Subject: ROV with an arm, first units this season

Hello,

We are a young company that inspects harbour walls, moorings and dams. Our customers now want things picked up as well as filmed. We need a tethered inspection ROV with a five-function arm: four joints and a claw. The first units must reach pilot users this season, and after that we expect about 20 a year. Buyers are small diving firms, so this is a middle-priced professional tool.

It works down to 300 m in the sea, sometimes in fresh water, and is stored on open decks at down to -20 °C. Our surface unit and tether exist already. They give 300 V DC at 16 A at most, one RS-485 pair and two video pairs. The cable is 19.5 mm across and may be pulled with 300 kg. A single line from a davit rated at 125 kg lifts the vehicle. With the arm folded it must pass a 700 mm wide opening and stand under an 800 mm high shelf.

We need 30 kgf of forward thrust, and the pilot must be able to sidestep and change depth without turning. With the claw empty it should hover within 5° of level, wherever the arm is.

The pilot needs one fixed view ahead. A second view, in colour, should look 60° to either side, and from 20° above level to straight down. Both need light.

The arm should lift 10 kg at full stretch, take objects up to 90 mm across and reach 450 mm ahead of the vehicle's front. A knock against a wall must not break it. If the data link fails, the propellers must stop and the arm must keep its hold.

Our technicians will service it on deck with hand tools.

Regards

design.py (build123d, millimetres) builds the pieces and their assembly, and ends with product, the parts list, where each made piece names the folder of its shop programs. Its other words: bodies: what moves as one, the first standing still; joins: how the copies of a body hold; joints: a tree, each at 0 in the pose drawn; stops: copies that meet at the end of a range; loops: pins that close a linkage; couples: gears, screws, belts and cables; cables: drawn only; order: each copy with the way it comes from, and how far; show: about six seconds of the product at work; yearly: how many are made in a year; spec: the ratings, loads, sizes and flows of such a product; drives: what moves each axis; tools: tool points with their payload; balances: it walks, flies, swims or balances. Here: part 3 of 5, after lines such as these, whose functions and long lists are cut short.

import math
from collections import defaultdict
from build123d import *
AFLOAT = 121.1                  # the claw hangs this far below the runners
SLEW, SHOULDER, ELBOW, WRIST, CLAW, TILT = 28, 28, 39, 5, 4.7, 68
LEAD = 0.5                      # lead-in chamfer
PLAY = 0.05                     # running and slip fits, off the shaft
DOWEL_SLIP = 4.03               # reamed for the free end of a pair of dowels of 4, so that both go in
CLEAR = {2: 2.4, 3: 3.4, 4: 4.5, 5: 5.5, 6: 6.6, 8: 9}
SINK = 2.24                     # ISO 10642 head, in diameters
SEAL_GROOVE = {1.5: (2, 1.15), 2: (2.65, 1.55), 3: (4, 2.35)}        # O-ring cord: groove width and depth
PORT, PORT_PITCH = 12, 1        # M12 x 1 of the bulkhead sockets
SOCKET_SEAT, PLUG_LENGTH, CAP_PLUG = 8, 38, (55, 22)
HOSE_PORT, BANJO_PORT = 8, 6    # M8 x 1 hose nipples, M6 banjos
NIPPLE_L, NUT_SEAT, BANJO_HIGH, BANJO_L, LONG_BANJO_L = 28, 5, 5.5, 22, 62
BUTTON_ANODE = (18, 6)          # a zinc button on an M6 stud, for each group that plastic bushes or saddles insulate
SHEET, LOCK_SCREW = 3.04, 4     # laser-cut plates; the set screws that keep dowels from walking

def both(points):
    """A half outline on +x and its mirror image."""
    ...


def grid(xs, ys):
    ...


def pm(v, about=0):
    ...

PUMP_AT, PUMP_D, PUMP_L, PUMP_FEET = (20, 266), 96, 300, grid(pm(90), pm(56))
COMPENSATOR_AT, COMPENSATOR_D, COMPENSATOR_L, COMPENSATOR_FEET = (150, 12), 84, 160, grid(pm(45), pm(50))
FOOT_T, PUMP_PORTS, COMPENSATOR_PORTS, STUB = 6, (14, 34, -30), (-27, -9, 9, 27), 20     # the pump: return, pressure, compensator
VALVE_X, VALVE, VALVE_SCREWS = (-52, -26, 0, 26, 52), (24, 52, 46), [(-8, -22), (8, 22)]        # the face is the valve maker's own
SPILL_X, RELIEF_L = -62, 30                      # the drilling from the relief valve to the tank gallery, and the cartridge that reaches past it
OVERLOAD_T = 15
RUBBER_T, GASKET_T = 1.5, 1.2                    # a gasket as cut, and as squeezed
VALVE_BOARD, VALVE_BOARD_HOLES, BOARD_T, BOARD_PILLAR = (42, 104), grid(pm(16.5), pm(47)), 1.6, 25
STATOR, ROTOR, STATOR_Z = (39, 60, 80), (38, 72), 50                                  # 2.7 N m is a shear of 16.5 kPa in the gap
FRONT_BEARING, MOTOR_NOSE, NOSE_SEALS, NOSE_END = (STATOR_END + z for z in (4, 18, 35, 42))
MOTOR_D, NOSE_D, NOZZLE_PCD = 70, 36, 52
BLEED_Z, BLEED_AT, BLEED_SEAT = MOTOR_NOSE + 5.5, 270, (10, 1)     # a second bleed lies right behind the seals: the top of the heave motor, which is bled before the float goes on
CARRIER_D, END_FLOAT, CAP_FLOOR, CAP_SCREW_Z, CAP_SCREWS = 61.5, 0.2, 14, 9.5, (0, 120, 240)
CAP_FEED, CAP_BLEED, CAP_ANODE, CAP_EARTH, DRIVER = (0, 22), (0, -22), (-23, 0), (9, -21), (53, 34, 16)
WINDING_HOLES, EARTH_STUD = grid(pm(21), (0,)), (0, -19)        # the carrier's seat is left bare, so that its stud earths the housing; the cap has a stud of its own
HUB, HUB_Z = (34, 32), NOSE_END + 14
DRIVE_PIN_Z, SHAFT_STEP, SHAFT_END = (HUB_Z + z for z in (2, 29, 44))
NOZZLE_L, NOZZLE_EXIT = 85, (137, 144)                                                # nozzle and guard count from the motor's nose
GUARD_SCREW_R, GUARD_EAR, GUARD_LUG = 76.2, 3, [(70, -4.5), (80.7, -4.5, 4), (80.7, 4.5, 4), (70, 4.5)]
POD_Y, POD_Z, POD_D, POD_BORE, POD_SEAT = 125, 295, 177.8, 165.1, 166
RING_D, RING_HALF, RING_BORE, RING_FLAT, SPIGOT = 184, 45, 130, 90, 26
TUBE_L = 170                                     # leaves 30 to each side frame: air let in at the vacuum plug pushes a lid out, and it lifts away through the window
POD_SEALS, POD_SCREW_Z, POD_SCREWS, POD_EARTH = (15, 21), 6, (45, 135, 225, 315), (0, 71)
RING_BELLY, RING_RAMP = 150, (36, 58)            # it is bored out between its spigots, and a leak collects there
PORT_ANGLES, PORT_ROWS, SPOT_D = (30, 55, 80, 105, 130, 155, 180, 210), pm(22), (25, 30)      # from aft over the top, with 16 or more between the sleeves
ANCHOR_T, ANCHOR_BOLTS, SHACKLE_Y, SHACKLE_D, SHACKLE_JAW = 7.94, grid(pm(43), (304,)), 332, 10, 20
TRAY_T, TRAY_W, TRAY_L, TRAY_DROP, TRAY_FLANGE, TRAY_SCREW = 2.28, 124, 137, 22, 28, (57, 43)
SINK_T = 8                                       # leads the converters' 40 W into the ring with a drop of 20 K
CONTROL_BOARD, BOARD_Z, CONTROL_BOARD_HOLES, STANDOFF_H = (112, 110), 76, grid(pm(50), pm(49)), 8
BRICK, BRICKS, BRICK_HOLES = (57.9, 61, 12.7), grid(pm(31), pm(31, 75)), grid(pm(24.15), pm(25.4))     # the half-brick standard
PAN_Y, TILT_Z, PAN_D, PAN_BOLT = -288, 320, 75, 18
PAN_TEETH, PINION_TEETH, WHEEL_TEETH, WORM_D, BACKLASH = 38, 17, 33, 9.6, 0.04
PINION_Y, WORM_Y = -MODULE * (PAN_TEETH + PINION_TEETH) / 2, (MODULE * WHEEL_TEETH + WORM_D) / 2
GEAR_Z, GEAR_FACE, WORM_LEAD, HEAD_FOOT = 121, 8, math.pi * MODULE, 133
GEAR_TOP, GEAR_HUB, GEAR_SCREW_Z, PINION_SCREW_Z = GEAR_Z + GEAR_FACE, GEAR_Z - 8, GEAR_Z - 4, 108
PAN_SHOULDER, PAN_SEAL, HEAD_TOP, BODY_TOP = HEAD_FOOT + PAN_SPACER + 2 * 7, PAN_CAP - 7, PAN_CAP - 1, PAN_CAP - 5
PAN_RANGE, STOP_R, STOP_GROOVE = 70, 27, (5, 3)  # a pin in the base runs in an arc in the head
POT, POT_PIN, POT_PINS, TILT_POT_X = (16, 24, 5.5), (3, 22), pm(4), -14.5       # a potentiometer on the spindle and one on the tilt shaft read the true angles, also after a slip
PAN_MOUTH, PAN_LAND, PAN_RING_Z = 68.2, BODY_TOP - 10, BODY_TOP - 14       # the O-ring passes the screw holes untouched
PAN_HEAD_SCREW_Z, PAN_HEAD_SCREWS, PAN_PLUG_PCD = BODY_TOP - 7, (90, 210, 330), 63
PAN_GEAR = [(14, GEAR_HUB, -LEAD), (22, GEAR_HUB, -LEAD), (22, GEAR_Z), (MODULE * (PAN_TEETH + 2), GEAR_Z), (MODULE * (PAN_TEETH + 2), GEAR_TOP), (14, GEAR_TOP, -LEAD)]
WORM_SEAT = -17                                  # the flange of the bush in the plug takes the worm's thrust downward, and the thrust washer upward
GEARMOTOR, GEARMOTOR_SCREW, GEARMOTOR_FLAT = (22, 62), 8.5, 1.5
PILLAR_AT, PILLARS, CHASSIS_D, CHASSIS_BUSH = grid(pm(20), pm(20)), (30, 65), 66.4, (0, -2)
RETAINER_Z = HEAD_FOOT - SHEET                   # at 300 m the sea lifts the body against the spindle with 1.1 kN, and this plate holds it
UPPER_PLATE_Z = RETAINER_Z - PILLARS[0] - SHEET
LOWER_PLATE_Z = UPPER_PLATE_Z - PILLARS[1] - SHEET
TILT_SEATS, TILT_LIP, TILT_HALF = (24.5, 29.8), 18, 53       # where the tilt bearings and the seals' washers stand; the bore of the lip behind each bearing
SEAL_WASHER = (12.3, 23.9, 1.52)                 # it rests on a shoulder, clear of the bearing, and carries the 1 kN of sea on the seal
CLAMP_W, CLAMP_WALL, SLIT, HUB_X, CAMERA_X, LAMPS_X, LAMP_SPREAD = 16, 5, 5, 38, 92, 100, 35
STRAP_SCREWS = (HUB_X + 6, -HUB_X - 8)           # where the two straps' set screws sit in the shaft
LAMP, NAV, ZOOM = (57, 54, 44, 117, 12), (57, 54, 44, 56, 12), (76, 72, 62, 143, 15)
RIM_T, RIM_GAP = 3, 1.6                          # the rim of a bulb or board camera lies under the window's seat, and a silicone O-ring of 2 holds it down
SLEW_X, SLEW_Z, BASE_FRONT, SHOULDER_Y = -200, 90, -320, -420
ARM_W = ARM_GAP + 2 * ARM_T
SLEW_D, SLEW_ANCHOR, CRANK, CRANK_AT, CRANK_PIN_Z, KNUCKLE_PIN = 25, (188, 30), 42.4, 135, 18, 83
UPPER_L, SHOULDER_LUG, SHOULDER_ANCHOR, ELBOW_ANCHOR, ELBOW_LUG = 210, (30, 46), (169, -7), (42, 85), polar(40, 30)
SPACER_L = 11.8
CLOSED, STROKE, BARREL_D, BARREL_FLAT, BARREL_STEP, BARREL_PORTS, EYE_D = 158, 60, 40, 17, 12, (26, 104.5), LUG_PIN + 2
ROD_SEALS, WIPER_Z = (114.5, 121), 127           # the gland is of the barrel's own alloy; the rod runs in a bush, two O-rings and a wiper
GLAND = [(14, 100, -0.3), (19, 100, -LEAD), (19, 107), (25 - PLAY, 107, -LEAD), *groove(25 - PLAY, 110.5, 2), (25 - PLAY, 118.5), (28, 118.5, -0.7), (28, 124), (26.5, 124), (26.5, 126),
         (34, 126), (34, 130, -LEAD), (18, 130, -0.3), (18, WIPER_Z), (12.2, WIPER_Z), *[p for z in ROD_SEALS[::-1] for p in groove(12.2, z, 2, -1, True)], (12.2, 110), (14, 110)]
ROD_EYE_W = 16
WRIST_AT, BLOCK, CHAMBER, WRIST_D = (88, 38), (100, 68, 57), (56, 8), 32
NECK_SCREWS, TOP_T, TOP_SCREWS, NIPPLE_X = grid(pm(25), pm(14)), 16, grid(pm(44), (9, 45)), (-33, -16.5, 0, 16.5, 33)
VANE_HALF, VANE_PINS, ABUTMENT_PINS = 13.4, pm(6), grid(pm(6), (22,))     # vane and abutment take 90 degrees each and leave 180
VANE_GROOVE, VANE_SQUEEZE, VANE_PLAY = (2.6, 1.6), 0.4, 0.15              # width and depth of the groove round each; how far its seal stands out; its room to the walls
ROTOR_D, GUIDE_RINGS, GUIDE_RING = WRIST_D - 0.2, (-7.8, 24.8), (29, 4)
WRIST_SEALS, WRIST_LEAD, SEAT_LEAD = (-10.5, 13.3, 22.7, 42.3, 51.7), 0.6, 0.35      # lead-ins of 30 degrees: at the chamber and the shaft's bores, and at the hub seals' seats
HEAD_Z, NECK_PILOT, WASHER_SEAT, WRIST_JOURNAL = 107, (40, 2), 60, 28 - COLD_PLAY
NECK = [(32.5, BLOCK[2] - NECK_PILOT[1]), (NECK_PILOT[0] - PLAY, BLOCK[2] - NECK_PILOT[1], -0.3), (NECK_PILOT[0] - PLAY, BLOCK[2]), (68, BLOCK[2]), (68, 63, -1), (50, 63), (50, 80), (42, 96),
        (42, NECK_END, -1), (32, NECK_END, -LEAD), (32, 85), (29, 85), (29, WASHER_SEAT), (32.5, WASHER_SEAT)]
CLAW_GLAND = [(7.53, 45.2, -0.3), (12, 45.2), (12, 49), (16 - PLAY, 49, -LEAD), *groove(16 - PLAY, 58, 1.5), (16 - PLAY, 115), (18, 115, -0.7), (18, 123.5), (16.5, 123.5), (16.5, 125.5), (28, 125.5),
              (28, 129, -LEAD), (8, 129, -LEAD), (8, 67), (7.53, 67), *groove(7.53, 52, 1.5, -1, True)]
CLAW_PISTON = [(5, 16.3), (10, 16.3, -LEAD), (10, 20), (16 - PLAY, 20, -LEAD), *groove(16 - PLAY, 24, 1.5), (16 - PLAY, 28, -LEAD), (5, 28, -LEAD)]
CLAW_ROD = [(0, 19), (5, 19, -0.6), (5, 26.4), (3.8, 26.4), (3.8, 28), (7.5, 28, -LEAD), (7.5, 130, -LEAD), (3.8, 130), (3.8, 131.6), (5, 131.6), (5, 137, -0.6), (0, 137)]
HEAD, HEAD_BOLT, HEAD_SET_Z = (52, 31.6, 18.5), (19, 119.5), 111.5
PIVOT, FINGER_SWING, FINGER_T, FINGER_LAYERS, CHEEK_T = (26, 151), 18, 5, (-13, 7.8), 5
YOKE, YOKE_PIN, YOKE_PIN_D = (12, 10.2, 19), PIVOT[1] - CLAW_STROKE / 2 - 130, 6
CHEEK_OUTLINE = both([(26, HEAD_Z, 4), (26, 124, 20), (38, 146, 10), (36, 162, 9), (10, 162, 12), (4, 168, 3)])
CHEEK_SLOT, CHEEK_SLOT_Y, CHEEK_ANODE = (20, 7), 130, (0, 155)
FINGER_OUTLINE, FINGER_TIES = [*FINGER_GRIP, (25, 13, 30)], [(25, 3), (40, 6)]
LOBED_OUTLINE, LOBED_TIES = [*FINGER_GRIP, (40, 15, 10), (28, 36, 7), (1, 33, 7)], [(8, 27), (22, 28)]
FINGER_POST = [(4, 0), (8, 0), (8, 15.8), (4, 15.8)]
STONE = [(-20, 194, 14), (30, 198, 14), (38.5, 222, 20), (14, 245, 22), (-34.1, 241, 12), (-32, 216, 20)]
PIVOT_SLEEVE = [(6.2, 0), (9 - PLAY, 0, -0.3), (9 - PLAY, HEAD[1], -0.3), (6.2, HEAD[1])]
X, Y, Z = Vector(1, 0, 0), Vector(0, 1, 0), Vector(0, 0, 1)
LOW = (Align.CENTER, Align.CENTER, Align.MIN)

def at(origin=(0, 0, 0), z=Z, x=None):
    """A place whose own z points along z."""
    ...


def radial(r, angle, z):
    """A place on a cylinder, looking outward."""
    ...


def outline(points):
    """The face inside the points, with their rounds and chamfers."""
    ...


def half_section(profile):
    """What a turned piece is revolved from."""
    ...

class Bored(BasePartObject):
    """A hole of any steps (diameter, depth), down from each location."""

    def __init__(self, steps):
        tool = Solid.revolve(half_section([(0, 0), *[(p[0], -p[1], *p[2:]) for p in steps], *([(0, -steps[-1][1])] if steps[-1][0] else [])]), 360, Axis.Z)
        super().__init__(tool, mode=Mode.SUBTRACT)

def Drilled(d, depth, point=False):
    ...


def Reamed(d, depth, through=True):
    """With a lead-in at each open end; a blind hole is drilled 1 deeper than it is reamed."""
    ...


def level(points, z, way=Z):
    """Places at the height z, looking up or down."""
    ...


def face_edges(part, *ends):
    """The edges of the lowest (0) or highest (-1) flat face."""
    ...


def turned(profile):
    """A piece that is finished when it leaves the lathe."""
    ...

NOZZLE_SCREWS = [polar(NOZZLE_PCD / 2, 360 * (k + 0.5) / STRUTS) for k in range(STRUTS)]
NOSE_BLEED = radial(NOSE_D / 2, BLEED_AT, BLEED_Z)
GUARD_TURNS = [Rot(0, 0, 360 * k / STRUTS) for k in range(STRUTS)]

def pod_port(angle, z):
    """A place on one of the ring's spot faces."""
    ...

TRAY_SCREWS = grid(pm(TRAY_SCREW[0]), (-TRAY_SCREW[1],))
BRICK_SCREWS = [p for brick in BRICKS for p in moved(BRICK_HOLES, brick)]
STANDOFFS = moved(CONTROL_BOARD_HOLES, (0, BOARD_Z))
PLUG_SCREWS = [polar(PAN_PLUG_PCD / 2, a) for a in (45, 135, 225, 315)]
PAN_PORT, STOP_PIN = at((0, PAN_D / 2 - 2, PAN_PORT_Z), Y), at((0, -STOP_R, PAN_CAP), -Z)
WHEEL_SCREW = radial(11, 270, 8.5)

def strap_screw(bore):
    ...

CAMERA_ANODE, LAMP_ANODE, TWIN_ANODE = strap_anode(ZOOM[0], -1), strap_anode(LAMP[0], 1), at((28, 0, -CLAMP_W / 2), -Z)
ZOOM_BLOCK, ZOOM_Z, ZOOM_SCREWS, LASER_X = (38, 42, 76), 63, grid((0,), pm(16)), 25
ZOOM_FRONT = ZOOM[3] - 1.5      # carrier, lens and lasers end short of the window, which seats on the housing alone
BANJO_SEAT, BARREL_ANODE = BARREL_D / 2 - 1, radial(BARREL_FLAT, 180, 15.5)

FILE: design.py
VANE_R, VANE_SECTION = (CHAMBER[0] + WRIST_D) / 4, ((CHAMBER[0] - WRIST_D) / 2, CHAMBER[1])
VANE_CORE = [size - 2 * VANE_GROOVE[1] for size in VANE_SECTION]


def sector(way, low, pins, depth):
    """A block that fills the chamber from the shaft to the wall, on +y or -y, with a groove all round for its seal."""
    with BuildPart() as block:
        with BuildSketch(Plane.XY.offset(low)):
            Circle(CHAMBER[0] / 2 - VANE_PLAY)
            Circle(ROTOR_D / 2 + (VANE_PLAY if way > 0 else PLAY), mode=Mode.SUBTRACT)
            add(outline([(0, 0), *both([(VANE_HALF, way * VANE_HALF), (VANE_HALF, way * CHAMBER[0])])]), mode=Mode.INTERSECT)
        extrude(amount=CHAMBER[1] - VANE_PLAY - low)
        with BuildSketch(Plane.YZ):
            with Locations((way * VANE_R, CHAMBER[1] / 2)):
                Rectangle(*[size + 2 for size in VANE_SECTION])
                Rectangle(*VANE_CORE, mode=Mode.SUBTRACT)
        extrude(amount=VANE_GROOVE[0] / 2, both=True, mode=Mode.SUBTRACT)
        with Locations(*pins):
            Drilled(DOWEL_SLIP, depth)
    return block.part


def make_vane():
    return sector(-1, VANE_PLAY, [at((x, -CHAMBER[0] / 2, CHAMBER[1] / 2), -Y) for x in VANE_PINS], 15)


def make_abutment():
    return sector(1, 0, level(ABUTMENT_PINS, CHAMBER[1]), CHAMBER[1])


def make_vane_seal():
    """Its x points away from the shaft; an ear at one corner fills the chamber's lead-in."""
    x, y = (size / 2 + VANE_SQUEEZE for size in VANE_SECTION)
    ear = 1.5 * WRIST_LEAD
    with BuildPart() as seal:
        with BuildSketch():
            add(outline([(-x, -y), (x + ear, -y), (x, ear * math.sqrt(3) - y), (x, y), (-x, y)]))
            Rectangle(*VANE_CORE, mode=Mode.SUBTRACT)
        extrude(amount=RUBBER_T)
    return seal.part


def make_neck():
    with BuildPart() as neck:
        revolve(half_section(NECK), Axis.Z)
        with Locations(*level(NECK_SCREWS, 63)):
            Drilled(CLEAR[4], 6)
    return neck.part


def make_claw_gland():
    with BuildPart() as gland:
        revolve(half_section(CLAW_GLAND), Axis.Z)
        with Locations(*level(grid(pm(11), (0,)), 129)):
            Drilled(2.5, 2, point=True)  # for the pin spanner
    return gland.part


def make_claw_piston():
    return turned(CLAW_PISTON)


def make_claw_rod():
    return turned(CLAW_ROD)


def make_yoke():
    with BuildPart() as yoke:
        with BuildSketch():
            RectangleRounded(*YOKE[:2], 1)
        extrude(amount=YOKE[2])
        with Locations(at(z=-Z)):
            Bored([(5, 0), (5, 8), (4.2, 8), (4.2, YOKE_PIN)])
        with Locations(at((0, YOKE[1] / 2, YOKE_PIN), Y)):
            Drilled(YOKE_PIN_D, YOKE[1])
    return yoke.part


def make_claw_head():
    width, height, length = HEAD
    with BuildPart() as head:
        with BuildSketch():
            RectangleRounded(width, height, 2)
        extrude(amount=length)
        with Locations((0, 0, length)):
            Reamed(24, length)
        with Locations(*[at((x, height / 2, HEAD_BOLT[1] - HEAD_Z), Y) for x in pm(HEAD_BOLT[0])]):
            Drilled(CLEAR[6], height)
        with Locations(radial(width / 2, 0, HEAD_SET_Z - HEAD_Z), radial(width / 2, 180, HEAD_SET_Z - HEAD_Z)):
            Drilled(5, width / 2)
    return head.part


CHEEK_BOLTS = grid(pm(HEAD_BOLT[0]), (HEAD_BOLT[1],)) + grid(pm(PIVOT[0]), (PIVOT[1],))


def make_cheek():
    with BuildPart() as cheek:
        with BuildSketch():
            add(outline(CHEEK_OUTLINE))
            with Locations((0, CHEEK_SLOT_Y)):
                SlotOverall(*CHEEK_SLOT, mode=Mode.SUBTRACT)
        extrude(amount=CHEEK_T)
        for points, d in ((CHEEK_BOLTS, 6.2), ([CHEEK_ANODE], 6)):
            with Locations(*level(points, CHEEK_T)):
                Drilled(d, CHEEK_T)
    return cheek.part


def finger(shape, ties):
    """It turns about its origin; the yoke's pin runs in the slot of its short arm."""
    with BuildPart() as plate:
        with BuildSketch():
            add(outline(shape))
            with Locations((0, -PIVOT[0] - 0.8)):
                SlotCenterToCenter(3, YOKE_PIN_D + 0.1, rotation=90, mode=Mode.SUBTRACT)
        extrude(amount=FINGER_T)
        with Locations((0, 0, FINGER_T)):
            Reamed(9, FINGER_T)
        with Locations(*level(ties, FINGER_T)):
            Drilled(CLEAR[4], FINGER_T)
    return plate.part


def make_finger():
    return finger(FINGER_OUTLINE, FINGER_TIES)


def make_lobed_finger():
    return finger(LOBED_OUTLINE, LOBED_TIES)


def make_finger_post():
    return turned(FINGER_POST)


def make_pivot_sleeve():
    return turned(PIVOT_SLEEVE)


# ---------------------------------------------------------------- bought parts, modelled simply to their sizes
HEAD_D = {2: 3.8, 3: 5.5, 4: 7, 5: 8.5, 6: 10, 8: 13}
BUTTON_HEAD = {4: (7.6, 2.2), 6: (10.5, 3.3), 8: (14, 4.4)}
FLANGE = {6: (13.6, 1.2), 8: (17.8, 1.5)}     # ISO 7380-2
KEY = {2: 1.5, 3: 2.5, 4: 3, 5: 4, 6: 5, 8: 6}
NUTS = {6: (10, 5.2), 8: (13, 6.8), 12: (18, 10.8), 14: (21, 7)}
WASHERS = {6: (6.4, 12, 1.6), 8: (8.4, 16, 1.6)}
WIDE_WASHERS = {8: 3, 12: 4}     # DIN 440, thickness
BEARINGS = {6000: (10, 26, 8), 6001: (12, 28, 8), 6801: (12, 21, 5), 6804: (20, 32, 7)}


def socket_screw(d, length, head, top, key, deep):
    with BuildPart() as screw:
        revolve(half_section([(0, -length), (d, -length, -min(0.12 * d, 0.6)), *head, (0, top)]), Axis.Z)
        with BuildSketch(Plane.XY.offset(top)):
            RegularPolygon(key / 2, 6, major_radius=False)
        extrude(amount=-deep, mode=Mode.SUBTRACT)
    return screw.part


def make_cap_screw(d, length):
    return socket_screw(d, length, [(d, 0), (HEAD_D[d], 0), (HEAD_D[d], d, -0.1 * d)], d, KEY[d], 0.55 * d)


def make_button_screw(d, length):
    wide, high = BUTTON_HEAD[d]
    return socket_screw(d, length, [(d, 0), (wide, 0), (wide, 0.2 * high), (0.62 * wide, high, high)], high, 0.62 * d, 0.6 * high)


def make_flanged_screw(d, length):
    (wide, high), (flange, thick) = BUTTON_HEAD[d], FLANGE[d]
    return socket_screw(d, length, [(d, 0), (flange, 0), (flange, thick, -0.3), (wide - 0.5, thick), (0.62 * wide, high, high)], high, 0.62 * d, 0.6 * high)


def make_countersunk_screw(d, length):
    return socket_screw(d, length, [(d, -(SINK - 1) * d / 2), (SINK * d, 0)], 0, 0.62 * d, 0.44 * d)


def make_set_screw(d, length):
    return socket_screw(d, length, [(d, 0)], 0, d / 2, 0.39 * length)


def make_dowel(d, length):
    return turned([(0, 0), (d, 0, -0.1 * d), (d, length, -0.1 * d), (0, length)])


def ring(bore, outside, width, edge=0.0):
    return turned([(bore, 0, -edge), (outside, 0, -edge), (outside, width, -edge), (bore, width, -edge)])


def hexagon(af, high, rest=(), bore=0):
    with BuildPart() as nut:
        with BuildSketch():
            RegularPolygon(af / 2, 6, major_radius=False)
        extrude(amount=high)
        revolve(half_section([(0, 0), (af * 1.16, 0, -0.06 * af), (af * 1.16, high, -0.06 * af), (0, high)]), Axis.Z, mode=Mode.INTERSECT)
        for profile in rest:
            revolve(half_section(profile), Axis.Z)
        if bore:
            Cylinder(bore[0] / 2, bore[1], align=LOW, mode=Mode.SUBTRACT)
    return nut.part


def make_lock_nut(d):
    af, high = NUTS[d]
    return hexagon(af, high, [[(0, high), (0.94 * af, high), (0.8 * af, high + 0.3 * d), (0, high + 0.3 * d)]], (d, 2 * high))


def make_thin_nut():
    return hexagon(*NUTS[14], bore=(14, 7))


def make_eye_nut():
    with BuildPart() as eye:
        revolve(half_section([(0, 0), (30, 0), (30, 5), (22, 14), (0, 14)]), Axis.Z)
        with Locations(at((0, 0, 30), X)):
            Torus(21, 6)
        Cylinder(6, 30, align=LOW, mode=Mode.SUBTRACT)
    return eye.part


def make_washer(d):
    return ring(*WASHERS[d])


def make_o_ring(bore, cord):
    with BuildPart() as seal:
        Torus((bore + cord) / 2, cord / 2)
    return seal.part


def make_race(number, inner):
    bore, outside, width = BEARINGS[number]
    between = bore + 0.32 * (outside - bore)
    return turned([(bore, 0, -0.3), (between, 0), (between, width), (bore, width, -0.3)] if inner else [(between, 0), (outside, 0, -0.3), (outside, width, -0.3), (between, width)])


def make_bush(bore, outside, length, flange=0):
    """A polymer plain bush; its flange, 1 thick, lies under z = 0."""
    foot = [(bore + PLAY, -1, -0.3), (flange, -1), (flange, 0), (outside, 0)] if flange else [(bore + PLAY, 0, -0.3), (outside, 0, -0.3)]
    return turned([*foot, (outside, length, -0.3), (bore + PLAY, length, -0.3)])


def make_shaft_seal(bore, outside, width):
    return turned([(bore, 0), (outside, 0, -0.4), (outside, width), (outside - 3, width), (outside - 3, 2), (bore + 2, 2), (bore + 2, width - 1), (bore, width - 1)])


def make_socket(thread=PORT, body=19):
    """A keyed bulkhead socket; its thread points down."""
    with BuildPart() as socket:
        revolve(half_section([(6, -10), (thread, -10, -0.6), (thread, 0), (body, 0), (body, SOCKET_SEAT, -0.6), (body - 3, SOCKET_SEAT), (body - 3, SOCKET_SEAT + 12, -0.6),
                              (0, SOCKET_SEAT + 12), (0, 0), (6, 0)]), Axis.Z)
    return socket.part


def make_plug(body=19, lead=7):
    """The lead's moulded plug inside its locking sleeve."""
    return turned([(body - 3, 0), (body + 5, 0, -1), (body + 5, 20, 3), (lead + 5, 20), (lead + 1, PLUG_LENGTH), (0, PLUG_LENGTH), (0, 12), (body - 3, 12)])


def make_cap_plug():
    """A low plug that covers the back of a lamp or camera; its lead leaves at the rim."""
    return turned([(19.4, 0), (CAP_PLUG[0], 0, -1), (*CAP_PLUG, 2), (0, CAP_PLUG[1]), (0, SOCKET_SEAT + 12), (16, SOCKET_SEAT + 12), (16, SOCKET_SEAT), (19.4, SOCKET_SEAT)])


def make_blanking_plug(d, head, high):
    return hexagon(head, high, [[(0, -7), (d, -7, -0.6), (d, 0), (0, 0)]])


def make_bleed_screw():
    return socket_screw(BANJO_PORT, 7, [(BANJO_PORT, 0), (9.5, 0), (9.5, 3, -0.4)], 3, 3, 2.5)


def make_stud(d, length):
    return turned([(0, -length), (d, -length, -0.6), (d, 0, -0.6), (0, 0)])


def make_relief_valve():
    """Its nose seals in the pressure gallery, and it spills from its waist."""
    nose = PORT - PORT_PITCH
    return hexagon(15, 26, [[(0, -RELIEF_L), (nose, -RELIEF_L, -0.6), (nose, 4 - RELIEF_L), (8, 4 - RELIEF_L), (8, -10), (PORT, -10, -0.6), (PORT, 0), (0, 0)]])


def make_shoulder_screw():
    return socket_screw(6, 66, [(6, -55), (8 - 0.03, -55), (8 - 0.03, 0), (13, 0), (13, 5.5, -0.6)], 5.5, 4, 3.3)


def make_shackle():
    """Its pin is z, and its bow reaches along x."""
    r, half = SHACKLE_D / 2, (SHACKLE_JAW + SHACKLE_D) / 2
    with BuildPart() as bow:
        with BuildLine(Plane.XZ):
            Line((0, half), (30, half))
            ThreePointArc((30, half), (30 + half, 0), (30, -half))
            Line((30, -half), (0, -half))
        with BuildSketch(Plane((0, 0, half), z_dir=X)):
            Circle(r - 0.2)
        sweep()
        with Locations((0, 0, half), (0, 0, -half)):
            Cylinder(SHACKLE_D, SHACKLE_D)
        Cylinder(r, 4 * half, mode=Mode.SUBTRACT)
    return bow.part


def make_shackle_pin():
    half = SHACKLE_JAW / 2 + SHACKLE_D
    return turned([(0, -half), (SHACKLE_D, -half, -1), (SHACKLE_D, half), (16, half), (16, half + 10, 3), (0, half + 10)])


def make_hose_nipple(d, af):
    """An adaptor: a stud for the port, and one for the hose's swivel nut."""
    return hexagon(af, NUT_SEAT - 1, [[(0, -8), (d, -8, -0.6), (d, NUT_SEAT + 6, -0.6), (0, NUT_SEAT + 6)]])


def make_hose_end(d, af):
    """A swivel nut, and the ferrule behind it."""
    length = NIPPLE_L - NUT_SEAT
    return hexagon(af, 8, [[(0, 8), (af - 3, 8), (af - 3, 10), (af - 0.5, 10, -0.5), (af - 0.5, length, -1), (0, length)]], (d, 6))


def make_banjo(length=BANJO_L):
    """Its hose leaves along +x."""
    with BuildPart() as banjo:
        revolve(half_section([(0, -6), (BANJO_PORT, -6, -0.6), (BANJO_PORT, 0), (11, 0), (11, 10, -1), (0, 10)]), Axis.Z)
        with Locations(at((0, 0, BANJO_HIGH), X)):
            Cylinder(3.8, length, align=LOW)
    return banjo.part


def make_pillar(length):
    """Hexagon spacer, M3 stud below, M3 hole above."""
    with BuildPart() as pillar:
        with BuildSketch():
            RegularPolygon(2.75, 6, major_radius=False)
        extrude(amount=length)
        revolve(half_section([(0, -6), (3, -6, -0.4), (3, 0), (0, 0)]), Axis.Z)
        with Locations((0, 0, length)):
            Drilled(3, 6)
    return pillar.part


def make_gearmotor():
    """Its face is z = 0, and its shaft points up."""
    with BuildPart() as motor:
        revolve(half_section([(0, -GEARMOTOR[1]), (GEARMOTOR[0], -GEARMOTOR[1], -1), (GEARMOTOR[0], 0), (10, 0), (10, 2), (4, 2), (4, -6), (0, -6)]), Axis.Z)
        with Locations(*grid(pm(GEARMOTOR_SCREW), (0,))):
            Drilled(2, 5)
    return motor.part


def make_gearmotor_shaft():
    """Its flat looks along -y."""
    with BuildPart() as shaft:
        revolve(half_section([(0, -6), (4, -6), (4, 19, -0.4), (0, 19)]), Axis.Z)
        with Locations((0, -GEARMOTOR_FLAT, 6)):
            Box(4, 1, 14, align=(Align.CENTER, Align.MAX, Align.MIN), mode=Mode.SUBTRACT)
    return shaft.part


def make_bulb():
    """Hangs by its rim, whose front is z = 0."""
    return turned([(0, -50), (17, -50), (17, -36), (14, -36), (14, -28), (36, -18, 25), (43, -RIM_T), (45.8, -RIM_T), (45.8, 0), (42, 0), (34, -16, 22), (9, -25), (9, -8, 4), (0, -8)])


def make_board_camera():
    return turned([(0, -32), (40, -32), (40, -RIM_T), (45.8, -RIM_T), (45.8, 0), (26, 0), (18, -6), (0, -6)])


def make_zoom_block():
    with BuildPart() as block:
        Box(*ZOOM_BLOCK, align=LOW)
        with Locations((0, 0, ZOOM_BLOCK[2])):
            Cylinder(15, ZOOM_FRONT - ZOOM_Z - ZOOM_BLOCK[2], align=LOW)
        with Locations(*level(ZOOM_SCREWS, 0, -Z)):
            Drilled(2, 5)
    return block.part


def make_brick():
    with BuildPart() as brick:
        Box(*BRICK, align=LOW)
        with Locations(*level(BRICK_HOLES, 0, -Z)):
            Drilled(3, BRICK[2])
    return brick.part


def make_valve():
    with BuildPart() as valve:
        Box(VALVE[0], VALVE[1], 24, align=LOW)
        with Locations(*[(0, y, 24) for y in pm(9)]):
            Box(VALVE[0] - 4, 17, VALVE[2] - 24, align=LOW)
        with Locations(*level(VALVE_SCREWS, 24)):
            Drilled(CLEAR[4], 24)
    return valve.part


def make_overload_valve():
    with BuildPart() as valve:
        Box(*VALVE[:2], OVERLOAD_T, align=LOW)
        with Locations(*level(VALVE_SCREWS, OVERLOAD_T)):
            Drilled(CLEAR[4], OVERLOAD_T)
    return valve.part


def lying_unit(d, length, feet, ports, fill=()):
    """A cylinder along x on two feet, with hose tails that look forward."""
    with BuildPart() as unit:
        revolve(at((0, 0, d / 2 + 2), X) * half_section([(0, -length / 2), (d, -length / 2, 6), (d, length / 2, 6), (0, length / 2)]), Axis((0, 0, d / 2 + 2), X))
        with Locations(*[(x, 0, 0) for x, _ in feet[::2]]):
            Box(24, 2 * feet[-1][1] + 16, FOOT_T, align=LOW)
            Box(24, d / 2, d / 4, align=LOW)
        with Locations(*level(feet, FOOT_T)):
            Drilled(CLEAR[6], FOOT_T)
        with Locations(*[at((x, 0, d / 2 + 2), -Y) for x in ports]):
            Cylinder(6, d / 2 + STUB, align=LOW)
        for x in fill:
            with Locations((x, 0, d)):
                Cylinder(7, STUB, align=LOW)
    return unit.part


def make_pump_unit():
    return lying_unit(PUMP_D, PUMP_L, PUMP_FEET, PUMP_PORTS)


def make_compensator():
    return lying_unit(COMPENSATOR_D, COMPENSATOR_L, COMPENSATOR_FEET, COMPENSATOR_PORTS, [-60])


def make_rod(d, length):
    return turned([(0, 0), (d, 0), (d, length), (0, length)])


def make_stone():
    with BuildPart() as stone:
        extrude(outline(STONE), amount=19, both=True)
        fillet(face_edges(stone, 0, -1), 11)
    return stone.part


def make_anode():
    return turned([(0, -9), (PORT, -9, -0.6), (PORT, 0), (24, 0), (24, 30, 5), (0, 30)])


def make_button_anode():
    return turned([(0, -5), (6, -5, -0.6), (6, 0), (BUTTON_ANODE[0], 0), (*BUTTON_ANODE, 3), (0, BUTTON_ANODE[1])])


def make_barrel_nut():
    """It lies along z, and its thread along y."""
    with BuildPart() as nut:
        revolve(half_section([(0, -10), (10, -10, -0.5), (10, 10, -0.5), (0, 10)]), Axis.Z)
        with Locations(at((0, 5, 0), Y)):
            Drilled(6, 10)
        with Locations((0, 0, 10)):
            Box(1.2, 10, 3, mode=Mode.SUBTRACT)
    return nut.part


def make_thruster_driver():
    with BuildPart() as driver:
        revolve(half_section([(12, 0), (DRIVER[0], 0, -LEAD), (DRIVER[0], DRIVER[2], -LEAD), (12, DRIVER[2])]), Axis.Z)
        Box(*DRIVER, align=LOW, mode=Mode.INTERSECT)
    return driver.part


def make_guide_ring():
    """A strip with a slanted joint, which opens to pass over the shaft."""
    with BuildPart() as strip:
        revolve(half_section([(GUIDE_RING[0], 0), (WRIST_D - PLAY, 0, -0.3), (WRIST_D - PLAY, GUIDE_RING[1], -0.3), (GUIDE_RING[0], GUIDE_RING[1])]), Axis.Z)
        with Locations(Pos(WRIST_D / 2, 0, GUIDE_RING[1] / 2) * Rot(45, 0, 0)):
            Box(8, 1, 12, mode=Mode.SUBTRACT)
    return strip.part


def make_potentiometer():
    """Its case, with two locating pins on -y."""
    with BuildPart() as case:
        revolve(half_section([(POT[0], 0), (POT[1], 0, -0.3), (POT[1], POT[2], -0.3), (POT[0], POT[2])]), Axis.Z)
        with Locations(*[at((x, 2 - POT[1] / 2, POT[2] / 2), -Y) for x in POT_PINS]):
            Cylinder(POT_PIN[0] / 2, POT_PIN[1] + 2 - POT[1] / 2, align=LOW)
    return case.part


# ---------------------------------------------------------------- where each copy sits, and how it gets there
# Every thread in metal gets thread locker, those of the pistons and rod eyes the sealing kind. Dowels are hard-drawn A4, 210 HV or more.
PLACES, BODIES = defaultdict(list), defaultdict(list, frame=[])
JOINS, ORDER, JOINTS, LOOPS, COUPLES, DRIVES, STOPS = [], [], [], [], [], [], []
ROV = Pos(0, 0, AFLOAT)


def point(frame, p=(0, 0, 0)):
    return [round(v, 4) for v in (frame * Pos(*p)).position]


def way(frame, v=Z):
    return [round(v, 6) for v in (frame * Pos(*v)).position - frame.position]


class Bench:
    """What is built aside as one group, in coordinates of its own."""

    def __init__(self, name, body, frame):
        self.name, self.body, self.frame, self.steps = name, body, frame, []

    def copy(self, piece, place, body=None):
        PLACES[piece].append(self.frame * place)
        BODIES[body or self.body].append(name := f"{piece}-{len(PLACES[piece])}")
        return name

    def step(self, copies, coming, travel):
        self.steps.append({"put": copies, "from": coming, "travel": travel} if self.steps else {"put": copies})

    def fit(self, piece, *places, come=None, travel=250, body=None, join=None):
        """Each copy comes in along its own z, or from the side that come names."""
        names, ways = [], defaultdict(list)
        for place in places or [Location()]:
            names.append(self.copy(piece, place, body))
            ways[tuple(way(self.frame * place) if come is None else way(self.frame, come))].append(names[-1])
            if join:
                JOINS.append([names[-1], *join])
        for coming, copies in ways.items():
            self.step(copies, list(coming), travel)
        return names[0] if len(names) == 1 else names

    def screw(self, kind, d, length, *places, body=None):
        return self.fit(f"{kind} screw M{d}x{length}", *places, travel=length + 2, body=body)

    def washered(self, d, length, *places):
        """Cap screws that bear on plastic."""
        self.fit(f"Washer M{d}", *places, travel=20)
        self.screw("Cap", d, length, *[place * up(WASHERS[d][2]) for place in places])

    def stretch(self, piece, *places):
        self.steps.append({"put": [self.copy(piece, place) for place in places], "in_place": "opened"})

    def seal(self, bore, cord, *places):
        self.stretch(f"O-ring {bore:g}x{cord:g}", *places)

    def earth(self, stud):
        self.fit("Toothed lock washer", stud, travel=20)
        self.fit("Earth lug", stud * up(0.8), travel=20)
        self.screw("Cap", 3, 8, stud * up(1.6))

    def bearing(self, number, place, come, inner, outer=None, travel=250):
        names = [self.copy(f"Bearing {number} inner ring", place, inner), self.copy(f"Bearing {number} outer ring", place, outer)]
        self.step(names, way(self.frame, come), travel)
        return names

    def socket(self, *places, power=False):
        return self.fit("Power socket" if power else "Socket", *places, travel=30)

    def plug(self, *sockets, power=False):
        return self.fit("Power plug" if power else "Plug", *[place * up(SOCKET_SEAT) for place in sockets], travel=40)

    def anode(self, *places, body=None):
        self.fit("Button anode", *places, travel=8, body=body)

    def nuts(self, d, *places, washer=True, travel=14):
        """Lock nuts, on washers where they bear on plastic."""
        if washer:
            self.fit(f"Washer M{d}", *places, travel=travel)
        self.fit(f"Lock nut M{d}", *[place * up(WASHERS[d][2] * washer) for place in places], travel=travel)

    def take(self, group, come, travel=400):
        ORDER.append({"group": group.name, "steps": group.steps})
        self.step([f"@{group.name}"], way(self.frame, come), travel)


def up(z):
    return Pos(0, 0, z)


def down(z):
    return at((0, 0, z), -Z, X)


def join(a, b, how="press"):
    JOINS.append([a, b, how])


BACK = down(0)     # a socket in the back of a housing


def joint(name, on, moves, frame, span=None, kind="hinge", axis=Z, **more):
    JOINTS.append({"name": name, "type": kind, "on": on, "moves": moves, "at": point(frame), "axis": way(frame, axis), **({"range": [round(v, 2) for v in span]} if span else {}), **more})


def drive(name, fixed, moving, rated, peak, speed, brake=False):
    """There are no brakes as such: pilot check valves hold the arm, and the worm holds the tilt"""
    DRIVES.append({"joint": name, "by": [fixed, moving], "rated": rated, "peak": peak, "speed": speed, "brake": brake})


CAP_BANJO = Pos(*CAP_FEED) * BACK * Rot(0, 0, 180)


def thruster(name, frame, hand):
    """Direct drive: 2.7 N m at 2,800 rpm gives 17 kgf, or 15.3 through the guard. Of the two seals one keeps the oil in and one the sea out."""
    spins = f"{name} propeller"
    shaft = Bench(f"{name} rotor", spins, frame)
    axle = shaft.fit("Propeller shaft")
    rotor = shaft.fit("Thruster rotor", up(STATOR_Z + (STATOR[2] - ROTOR[1]) / 2), join=(axle, "glue"))
    cap = Bench(f"{name} cap", "frame", frame)
    lid = cap.fit("Thruster cap")
    cap.seal(58, 2, up(25))
    cap.earth(Pos(*CAP_EARTH, CAP_FLOOR))
    cap.fit("Port plug", Pos(*CAP_BLEED) * BACK, travel=20)
    cap.socket(BACK, power=True)
    cap.fit("Thruster driver", up(CAP_FLOOR), join=(lid, "glue"))
    cap.anode(Pos(*CAP_ANODE) * BACK)
    cap.fit("Banjo", CAP_BANJO, travel=20)
    unit = Bench(f"{name} thruster", "frame", frame)
    housing = unit.fit("Thruster housing")
    front = unit.bearing(6001, up(FRONT_BEARING), -Z, spins)
    stator = unit.fit("Thruster stator", up(STATOR_Z), come=-Z, join=(housing, "glue"))
    unit.take(shaft, -Z)
    back = unit.bearing(6000, up(38), -Z, spins)
    carrier = unit.fit("Bearing carrier", come=-Z, join=(housing, "press"))
    unit.fit("Cable bush 6x8x10", *level(WINDING_HOLES, 36), come=-Z, join=(carrier, "press"))
    unit.earth(Pos(*EARTH_STUD) * down(36))
    unit.take(cap, -Z)
    unit.screw("Countersunk", 3, 8, *[radial(MOTOR_D / 2, a, CAP_SCREW_Z) for a in CAP_SCREWS])
    for seat in (down(NOSE_SEALS), up(NOSE_SEALS)):
        unit.fit("Shaft seal 12x24x7", seat, come=Z, join=(housing, "press"))
    unit.fit("Dowel 3x24", at((-12, 0, DRIVE_PIN_Z), X), travel=30, body=spins, join=(axle, "press"))
    unit.fit("Nozzle", up(MOTOR_NOSE))
    unit.screw("Cap", 4, 12, *level(NOZZLE_SCREWS, MOTOR_NOSE + 4))
    unit.fit("Bleed screw", NOSE_BLEED * up(-BLEED_SEAT[1]), travel=30)
    unit.fit(f"{hand} propeller", body=spins)
    unit.fit("Washer M8", up(HUB_Z + HUB[1]), body=spins)
    unit.fit("Lock nut M8", up(HUB_Z + HUB[1] + WASHERS[8][2]), body=spins)
    unit.fit("Guard", up(MOTOR_NOSE + NOZZLE_L))
    unit.fit("Plastics screw 4x16", *[turn * Pos(GUARD_SCREW_R, 0, MOTOR_NOSE + NOZZLE_L + GUARD_EAR) for turn in GUARD_TURNS], travel=18)
    unit.plug(BACK, power=True)
    for (inner, outer), seat in ((front, housing), (back, carrier)):
        join(inner, axle)
        join(outer, seat)
    joint(name, "frame", spins, frame * up(HUB_Z))
    drive(name, stator, rotor, 2.7, 4, 2800 * 6)
    unit.housing = housing
    return unit


def windowed(name, body, frame, kind, size):
    """A lamp or a camera."""
    d, thread, bore, length, window = size
    unit = Bench(name, body, frame)
    unit.housing = unit.fit(f"{kind} housing")
    unit.socket(BACK)
    if kind == "Zoom":
        inside = Bench(f"{name} carrier", body, frame)
        carrier = inside.fit("Zoom carrier")
        inside.fit("Zoom camera", up(ZOOM_Z))
        inside.screw("Cap", 2, 8, *level(ZOOM_SCREWS, ZOOM_Z - 4, -Z))
        inside.fit("Scale laser", *[Pos(x, 0, ZOOM_FRONT - 22) for x in pm(LASER_X)], join=(carrier, "glue"))
        unit.take(inside, Z)
        join(carrier, unit.housing, "glue")
    else:
        unit.fit("Halogen bulb" if kind == "Lamp" else "Board camera", up(length - RIM_GAP))
        unit.fit("Rim ring", up(length - RIM_GAP / 2), travel=20)
    unit.seal(thread - 6, 1.5, up(length - SEAL_GROOVE[1.5][1] / 2))
    unit.fit("Zoom window" if kind == "Zoom" else "Lamp window", up(length))
    unit.fit("Zoom bezel" if kind == "Zoom" else "Lamp bezel", up(length))
    if kind != "Nav":
        unit.fit("Cap plug", BACK, travel=40)
    return unit


def looking(down_by):
    """Turns +z to look ahead, and so many degrees down."""
    return Rot(90 + down_by, 0, 0)


# The pod: its z runs to port, its x aft and its y up
POD = ROV * at((0, POD_Y, POD_Z), X, Y)
STARBOARD_ROW, PORT_ROW = ([pod_port(angle, z) for angle in PORT_ANGLES] for z in PORT_ROWS)
PORTS = {**dict(zip(("starboard lamp", "starboard surge", "lower lamp", "upper lamp", "pan and tilt", "depth sensor", "sway", "starboard anode"), STARBOARD_ROW)),
         **dict(zip(("skid", "port surge", "colour camera", "port lamp", "navigation camera", "vacuum plug", "heave", "port anode"), PORT_ROW)), "tether": pod_port(0, 0)}
LOW_SOCKETS = [PORTS[name] for name in ("starboard lamp", "pan and tilt", "port lamp", "upper lamp", "colour camera", "lower lamp", "navigation camera")]
POWER_SOCKETS = [PORTS[name] for name in ("starboard surge", "heave", "port surge", "sway", "skid")]
BRICK_PLACES, FUSES, LEAK_PROBE = level(BRICKS, 0), 1, Pos(0, 4 - RING_BELLY / 2, -15)      # the fuses lie right behind the port lid
TRAYS = {name: side * at((0, -TRAY_DROP, RING_HALF + SPIGOT), Y, -X) for name, side in (("converter", Location()), ("control", Rot(0, 180, 0)))}

def pod():
    unit = Bench("pod", "frame", POD)
    unit.ring = unit.fit("Pod ring")
    unit.socket(*LOW_SOCKETS)
    unit.socket(*POWER_SOCKETS, power=True)
    unit.fit("Tether socket", PORTS["tether"], travel=30)
    unit.fit("Depth sensor", PORTS["depth sensor"], travel=30)
    unit.fit("Vacuum plug", PORTS["vacuum plug"], travel=30)
    unit.fit("Anode", PORTS["starboard anode"], PORTS["port anode"], travel=30)
    probe = unit.fit("Leak probe", LEAK_PROBE, join=(unit.ring, "glue"))
    unit.steps[-1] = {"put": [probe], "path": [way(POD, Y * 30), way(POD, Z * 120)]}
    unit.earth(Pos(*POD_EARTH, RING_HALF + SPIGOT))
    unit.tubes = []
    for side, name in ((Location(), "converter"), (Rot(0, 180, 0), "control")):
        tray = Bench(f"{name} tray", "frame", POD * TRAYS[name])
        if name == "control":
            sheet, flange, length = tray.fit("Tray"), TRAY_T, 10
            tray.fit("Standoff M3x8", *level(STANDOFFS, -TRAY_T), come=-Z, join=(sheet, "press"))
            tray.fit("Control board", Pos(0, BOARD_Z, STANDOFF_H - TRAY_T))
            tray.screw("Cap", 3, 8, *level(STANDOFFS, STANDOFF_H - TRAY_T + BOARD_T))
        else:
            sheet, flange, length = tray.fit("Heat sink"), SINK_T, 16
            tray.fit("Converter", *[place for n, place in enumerate(BRICK_PLACES) if n != FUSES])
            tray.fit("Fuse block", BRICK_PLACES[FUSES])
            tray.screw("Cap", 3, 14, *level(BRICK_SCREWS, -SINK_T, -Z))
        outward = Vector(way(side))
        unit.take(tray, outward)
        unit.screw("Cap", 4, length, *[side * p for p in level(TRAY_SCREWS, RING_HALF + SPIGOT + flange)])
        unit.seal(161, 3, *[side * up(RING_HALF + z) for z in POD_SEALS])
        unit.tubes.append(unit.fit("Pod tube", side * up(RING_HALF)))
        lid = Bench(f"{name} lid", "frame", POD * side * down(RING_HALF + TUBE_L))
        lid.fit("Pod lid")
        lid.seal(161, 3, *[up(z) for z in POD_SEALS])
        unit.take(lid, outward)
        unit.screw("Button", 4, 12, *[side * radial(POD_D / 2, a, RING_HALF + z) for a in POD_SCREWS for z in (POD_SCREW_Z, TUBE_L - POD_SCREW_Z)])
    unit.plug(*LOW_SOCKETS)
    unit.plug(*POWER_SOCKETS, power=True)
    unit.fit("Tether plug", PORTS["tether"] * up(SOCKET_SEAT), travel=60)
    return unit


PAN = ROV * Pos(0, PAN_Y, TILT_Z)
HEAD_TILT = PAN * looking(TILT)     # z is the line of sight
ZOOM_AT = HEAD_TILT * Pos(CAMERA_X, 0, -82)
MOVING_LAMPS = [HEAD_TILT * Pos(-LAMPS_X, y, -72) for y in pm(LAMP_SPREAD)]
PAN_POT, TILT_POT = up(UPPER_PLATE_Z + SHEET) * Rot(0, 0, 90), at((TILT_POT_X, 0, 0), X, Y)


def gearmotor(bench, piece, place, shaft_body, come):
    names = [bench.copy(piece, place), bench.copy(f"{piece} shaft", place, shaft_body)]
    bench.step(names, way(bench.frame, come), 100)
    bench.screw("Cap", 2, 6, *[place * Pos(x, 0, SHEET) for x in pm(GEARMOTOR_SCREW)])
    return names


def potentiometer(bench, place, rotor_body, come):
    """Its rotor grips the shaft that it reads."""
    names = [bench.copy("Potentiometer", place), bench.copy("Potentiometer rotor", place, rotor_body)]
    bench.step(names, way(bench.frame, come), 60)
    return names


def pan_and_tilt():
    """The pan motor (1.25 N m) walks its pinion round the fixed gear, which slips on the spindle in a knock; the tilt motor's worm (0.3 N m) turns the cross shaft."""
    pinion_at, worm_at = Pos(0, PINION_Y, 0), Pos(0, WORM_Y, 0)
    upper = Bench("pan drive", "pan", PAN)
    plate = upper.fit("Motor plate", up(UPPER_PLATE_Z))
    upper.fit("Cable bush 10x12x3", Pos(*CHASSIS_BUSH, UPPER_PLATE_Z), join=(plate, "glue"))
    pan_pot = potentiometer(upper, PAN_POT, "frame", Z)
    join(pan_pot[0], plate, "glue")
    pan_motor = gearmotor(upper, "Pan motor", pinion_at * up(UPPER_PLATE_Z), "pan pinion", -Z)
    pinion = upper.fit("Pan pinion", pinion_at * Rot(0, 0, 270), body="pan pinion")
    upper.screw("Set", 3, 4, pinion_at * radial(GEARMOTOR_FLAT + 4, 270, PINION_SCREW_Z), body="pan pinion")
    lower = Bench("tilt drive", "pan", PAN)
    plate = lower.fit("Motor plate", up(LOWER_PLATE_Z))
    lower.fit("Cable bush 10x12x3", Pos(*CHASSIS_BUSH, LOWER_PLATE_Z), join=(plate, "glue"))
    tilt_motor = gearmotor(lower, "Tilt motor", worm_at * down(LOWER_PLATE_Z + SHEET), "tilt worm", Z)
    lower.fit("Thrust washer", worm_at * up(26), come=-Z, body="tilt worm")
    worm = lower.fit("Worm", worm_at * Rot(0, 0, 270), come=-Z, body="tilt worm")
    lower.screw("Set", 3, 4, worm_at * radial(GEARMOTOR_FLAT + 4, 90, 20), body="tilt worm")
    head = Bench("pan head", "pan", PAN)
    lid = head.fit("Pan head")
    races = [head.bearing(6804, up(PAN_SHOULDER - 7), -Z, "frame")]
    head.fit("Outer spacer", up(HEAD_FOOT + 7), come=-Z)
    head.fit("Inner spacer", up(HEAD_FOOT + 7), come=-Z, body="frame")
    races.append(head.bearing(6804, up(HEAD_FOOT), -Z, "frame"))
    head.fit("Shaft seal 22x35x6", up(PAN_SEAL), join=(lid, "press"))
    head.fit("Bush 5x7x8", pinion_at * up(HEAD_FOOT), come=-Z, join=(lid, "press"))
    head.seal(63, 2, up(PAN_RING_Z))
    unit = Bench("pan and tilt", "pan", PAN)
    base = unit.fit("Pan base", body="frame")
    unit.fit("Socket", PAN_PORT, travel=30, body="frame")
    pin = unit.fit("Dowel 4x10", STOP_PIN * up(-6.5), travel=15, body="frame", join=(base, "press"))
    unit.take(head, -Z)
    unit.fit("Bearing retainer", up(RETAINER_Z), come=-Z)
    unit.fit("Bearing spacer", come=-Z, body="frame")
    fixed = unit.fit("Pan gear", Rot(0, 0, 270), come=-Z, body="frame")
    unit.screw("Set", 4, 4, radial(11, 270, GEAR_SCREW_Z), body="frame")
    unit.fit("Thin nut M14x1", down(PAN_GEAR[0][1]), body="frame")
    unit.fit(f"Pillar M3x{PILLARS[0]}", *level(PILLAR_AT, RETAINER_Z, -Z))
    unit.take(upper, -Z)
    join(pan_pot[1], base)
    unit.fit(f"Pillar M3x{PILLARS[1]}", *level(PILLAR_AT, UPPER_PLATE_Z, -Z))
    unit.take(lower, -Z)
    unit.screw("Cap", 3, 8, *level(PILLAR_AT, LOWER_PLATE_Z, -Z))
    body = unit.fit("Pan body", come=-Z)
    unit.screw("Countersunk", 4, 10, *[radial(PAN_D / 2, a, PAN_HEAD_SCREW_Z) for a in PAN_HEAD_SCREWS])
    wheel_at = at(z=X, x=Y)
    wheel = unit.fit("Worm wheel", wheel_at, come=-Z, body="tilt")
    unit.steps[-1] = {"put": [wheel], "path": [way(PAN, -Y * 4), way(PAN, -Z * 60)]}
    tilt_pot = potentiometer(unit, TILT_POT, "tilt", -Z)
    shaft = unit.fit("Tilt shaft", wheel_at * Rot(0, 0, 90 + TILT), body="tilt")
    join(tilt_pot[1], shaft)
    unit.screw("Set", 5, 5, wheel_at * WHEEL_SCREW, body="tilt")
    for side in (X, -X):
        races.append(unit.bearing(6801, at(side * TILT_SEATS[0], side), side, "tilt"))
        unit.fit("Seal washer", at(side * TILT_SEATS[1], side))
        unit.fit("Shaft seal 12x24x4", at(side * (TILT_SEATS[1] + SEAL_WASHER[2]), side), join=(body, "press"))
    for (inner, outer), (axle, seat) in zip(races, [(base, lid)] * 2 + [(shaft, body)] * 2):
        join(inner, axle)
        join(outer, seat)
    plug = Bench("pan plug", "pan", PAN)
    bottom = plug.fit("Pan plug")
    plug.fit("Flanged bush 5x7x8", worm_at * down(WORM_SEAT - 1), come=Z, join=(bottom, "press"))
    plug.seal(46, 2, up(-24))
    unit.take(plug, -Z)
    unit.screw("Countersunk", 4, 14, *level(PLUG_SCREWS, -37, -Z))
    sight = PAN.inverse() * HEAD_TILT
    for piece, x, screw, anode in zip(("Camera strap", "Twin strap"), (CAMERA_X, -LAMPS_X), STRAP_SCREWS, (CAMERA_ANODE, TWIN_ANODE)):
        place = sight * Pos(x, 0, 0)
        held = unit.fit(piece, place, come=X * math.copysign(1, x), body="tilt")
        unit.screw("Set", 5, 6, sight * at((screw, 10.5, 0), Y), body="tilt")
        unit.anode(place * anode, body="tilt")
        for k, frame in enumerate([ZOOM_AT] if x > 0 else MOVING_LAMPS):
            eye = windowed(f"{'colour camera' if x > 0 else 'moving lamp'} {k + 1}", "tilt", frame, *(("Zoom", ZOOM) if x > 0 else ("Lamp", LAMP)))
            unit.take(eye, way(sight), 160)
            join(held, eye.housing, "clamp")
        if x > 0:
            unit.screw("Cap", 4, 18, place * strap_screw(ZOOM[0]), body="tilt")
        else:
            unit.screw("Cap", 5, 30, place * at((-20, 0, 0), -X), body="tilt")
    unit.fit("Plug", PAN_PORT * up(SOCKET_SEAT), travel=40, body="frame")
    joint("pan", "frame", "pan", PAN, pm(PAN_RANGE))
    STOPS.extend({"joint": "pan", "at": end, "between": [lid, pin]} for end in pm(PAN_RANGE))
    joint("tilt", "pan", "tilt", PAN, (-30 - TILT, 90 - TILT), axis=X)
    joint("pan pinion", "pan", "pan pinion", PAN * pinion_at * up(120))
    joint("tilt worm", "pan", "tilt worm", PAN * worm_at)
    drive("pan", *pan_motor, 2.5, 4, 20)
    drive("tilt", *tilt_motor, 4, 6, 20, brake=True)
    COUPLES.extend([{"follows": "pan pinion", "drive": "pan", "ratio": PAN_TEETH / PINION_TEETH, "between": [pinion, fixed]},
                    {"follows": "tilt worm", "drive": "tilt", "ratio": -WHEEL_TEETH, "between": [worm, wheel]}])
    return unit


BASE = ROV * at((SLEW_X, BASE_FRONT + ARM_W, SLEW_Z), -Y, X)
KNUCKLE = ROV * Pos(SLEW_X, SHOULDER_Y, SLEW_Z) * Rot(0, SLEW, 0)
UPPER = KNUCKLE * Rot(0, 0, SHOULDER - 90)
FOREARM = UPPER * Pos(UPPER_L, 0, 0) * Rot(0, 0, ELBOW)
BLOCK_AT = FOREARM * at((*WRIST_AT, 0), X, Y)
HAND = BLOCK_AT * Rot(0, 0, WRIST)
PORT_PLATE, WRIST_NIPPLES = BLOCK_AT * at((0, BLOCK[1] / 2, 0), Y, X), [at((x, 0, TOP_T / 2), Y) for x in NIPPLE_X]
CRANK_PLACE = BASE * Rot(0, 0, CRANK_AT - SLEW) * up(ARM_W / 2)
SLEW_PINS = BASE * Pos(*SLEW_ANCHOR, ARM_W / 2), CRANK_PLACE * Pos(CRANK, 0, 0)
SHOULDER_PINS, ELBOW_PINS = (UPPER * Pos(*SHOULDER_ANCHOR), KNUCKLE * Pos(*SHOULDER_LUG)), (UPPER * Pos(*ELBOW_ANCHOR), FOREARM * Pos(*ELBOW_LUG))
# Each cylinder's ports look to one side of its pins' plane, and its banjos are swung by so many degrees from its axis
BANJOS = {"slew": (-1, (12, -8), LONG_BANJO_L), "shoulder": (1, (20, 200), BANJO_L), "elbow": (1, (90, 135), BANJO_L)}
HOSE_TAILS = {}
BY_OIL = {"holds_by": "load"}     # the oil in its cylinder moves it, and pilot check valves lock it


def swing(pivot, anchor, lug):
    a, b, now = ((p.position - q.position).length for p, q in ((anchor, pivot), (lug, pivot), (anchor, lug)))
    angle = lambda length: math.degrees(math.acos((a * a + b * b - length * length) / (2 * a * b)))
    return angle(now) - angle(CLOSED + STROKE), angle(now) - angle(CLOSED)


def cylinder(name, on, moves, anchor, lug):
    """Between two pins, whose z is their axis. After the seals' friction 80 bar pulls with 2.85 kN, and pushes, which lifts the arm, with 3.7 kN."""
    reach = lug.position - anchor.position
    side, swings, stem = BANJOS[name]
    frame = at(anchor.position, reach, Vector(way(anchor)).cross(reach) * side)
    out = up(reach.length - CLOSED)
    barrel_body, rod_body = f"{name} barrel", f"{name} rod"
    ram = Bench(f"{name} ram", rod_body, frame * out)
    ram.fit("Piston rod")
    piston = ram.fit("Piston", come=-Z)
    ram.seal(21, 2, up(34))
    gland = Bench(f"{name} gland", barrel_body, frame)
    head = gland.fit("Gland")
    gland.fit("Bush 12x14x10", up(GLAND[0][1]), come=-Z, join=(head, "press"))
    gland.seal(21, 2, up(110.5))
    gland.seal(12, 2, *[up(z) for z in ROD_SEALS])
    gland.fit("Rod wiper", up(WIPER_Z), join=(head, "press"))
    eye = Bench(f"{name} eye", rod_body, frame * out * at((0, 0, CLOSED), Y, Z))
    eye.fit("Bush 12x14x16", up(-ROD_EYE_W / 2), join=(eye.fit("Rod eye"), "press"))
    unit = Bench(f"{name} cylinder", barrel_body, frame)
    barrel = unit.fit("Barrel")
    unit.fit("Bush 16x18x15", *[at(side * BARREL_FLAT, -side) * down(15) for side in (Y, -Y)], join=(barrel, "press"))
    unit.anode(BARREL_ANODE)
    unit.take(ram, Z)
    unit.take(gland, Z)
    unit.take(eye, Z)
    banjos = [radial(BANJO_SEAT, 0, z) * Rot(0, 0, swing) for z, swing in zip(BARREL_PORTS, swings)]
    unit.fit("Banjo" if stem == BANJO_L else "Long banjo", *banjos, travel=20)
    HOSE_TAILS[name] = [(barrel_body, frame * banjo * at((stem, 0, BANJO_HIGH), X)) for banjo in banjos]
    joint(f"{name} barrel", on, barrel_body, anchor)
    joint(f"{name} stroke", barrel_body, rod_body, frame, (CLOSED - reach.length, CLOSED + STROKE - reach.length), "slide")
    LOOPS.append({"between": [rod_body, moves], "at": point(lug), "axis": way(lug)})
    drive(f"{name} stroke", barrel, piston, 2850, 3700, 15, brake=True)
    return unit


def pin_ends(bench, place, z, cap):
    """A washer, or a wide cap, and a screw on the end of an arm pin that looks along z."""
    for side in z:
        end = place * at(Z * side * ARM_W / 2, Z * side, X)
        bench.fit("Pin cap" if cap else "Thick washer M6", end, travel=20)
        bench.screw("Cap", 6, 12, end * up(3))


SPACERS = (BARREL_FLAT + 0.1, -BARREL_FLAT - 0.1 - SPACER_L)
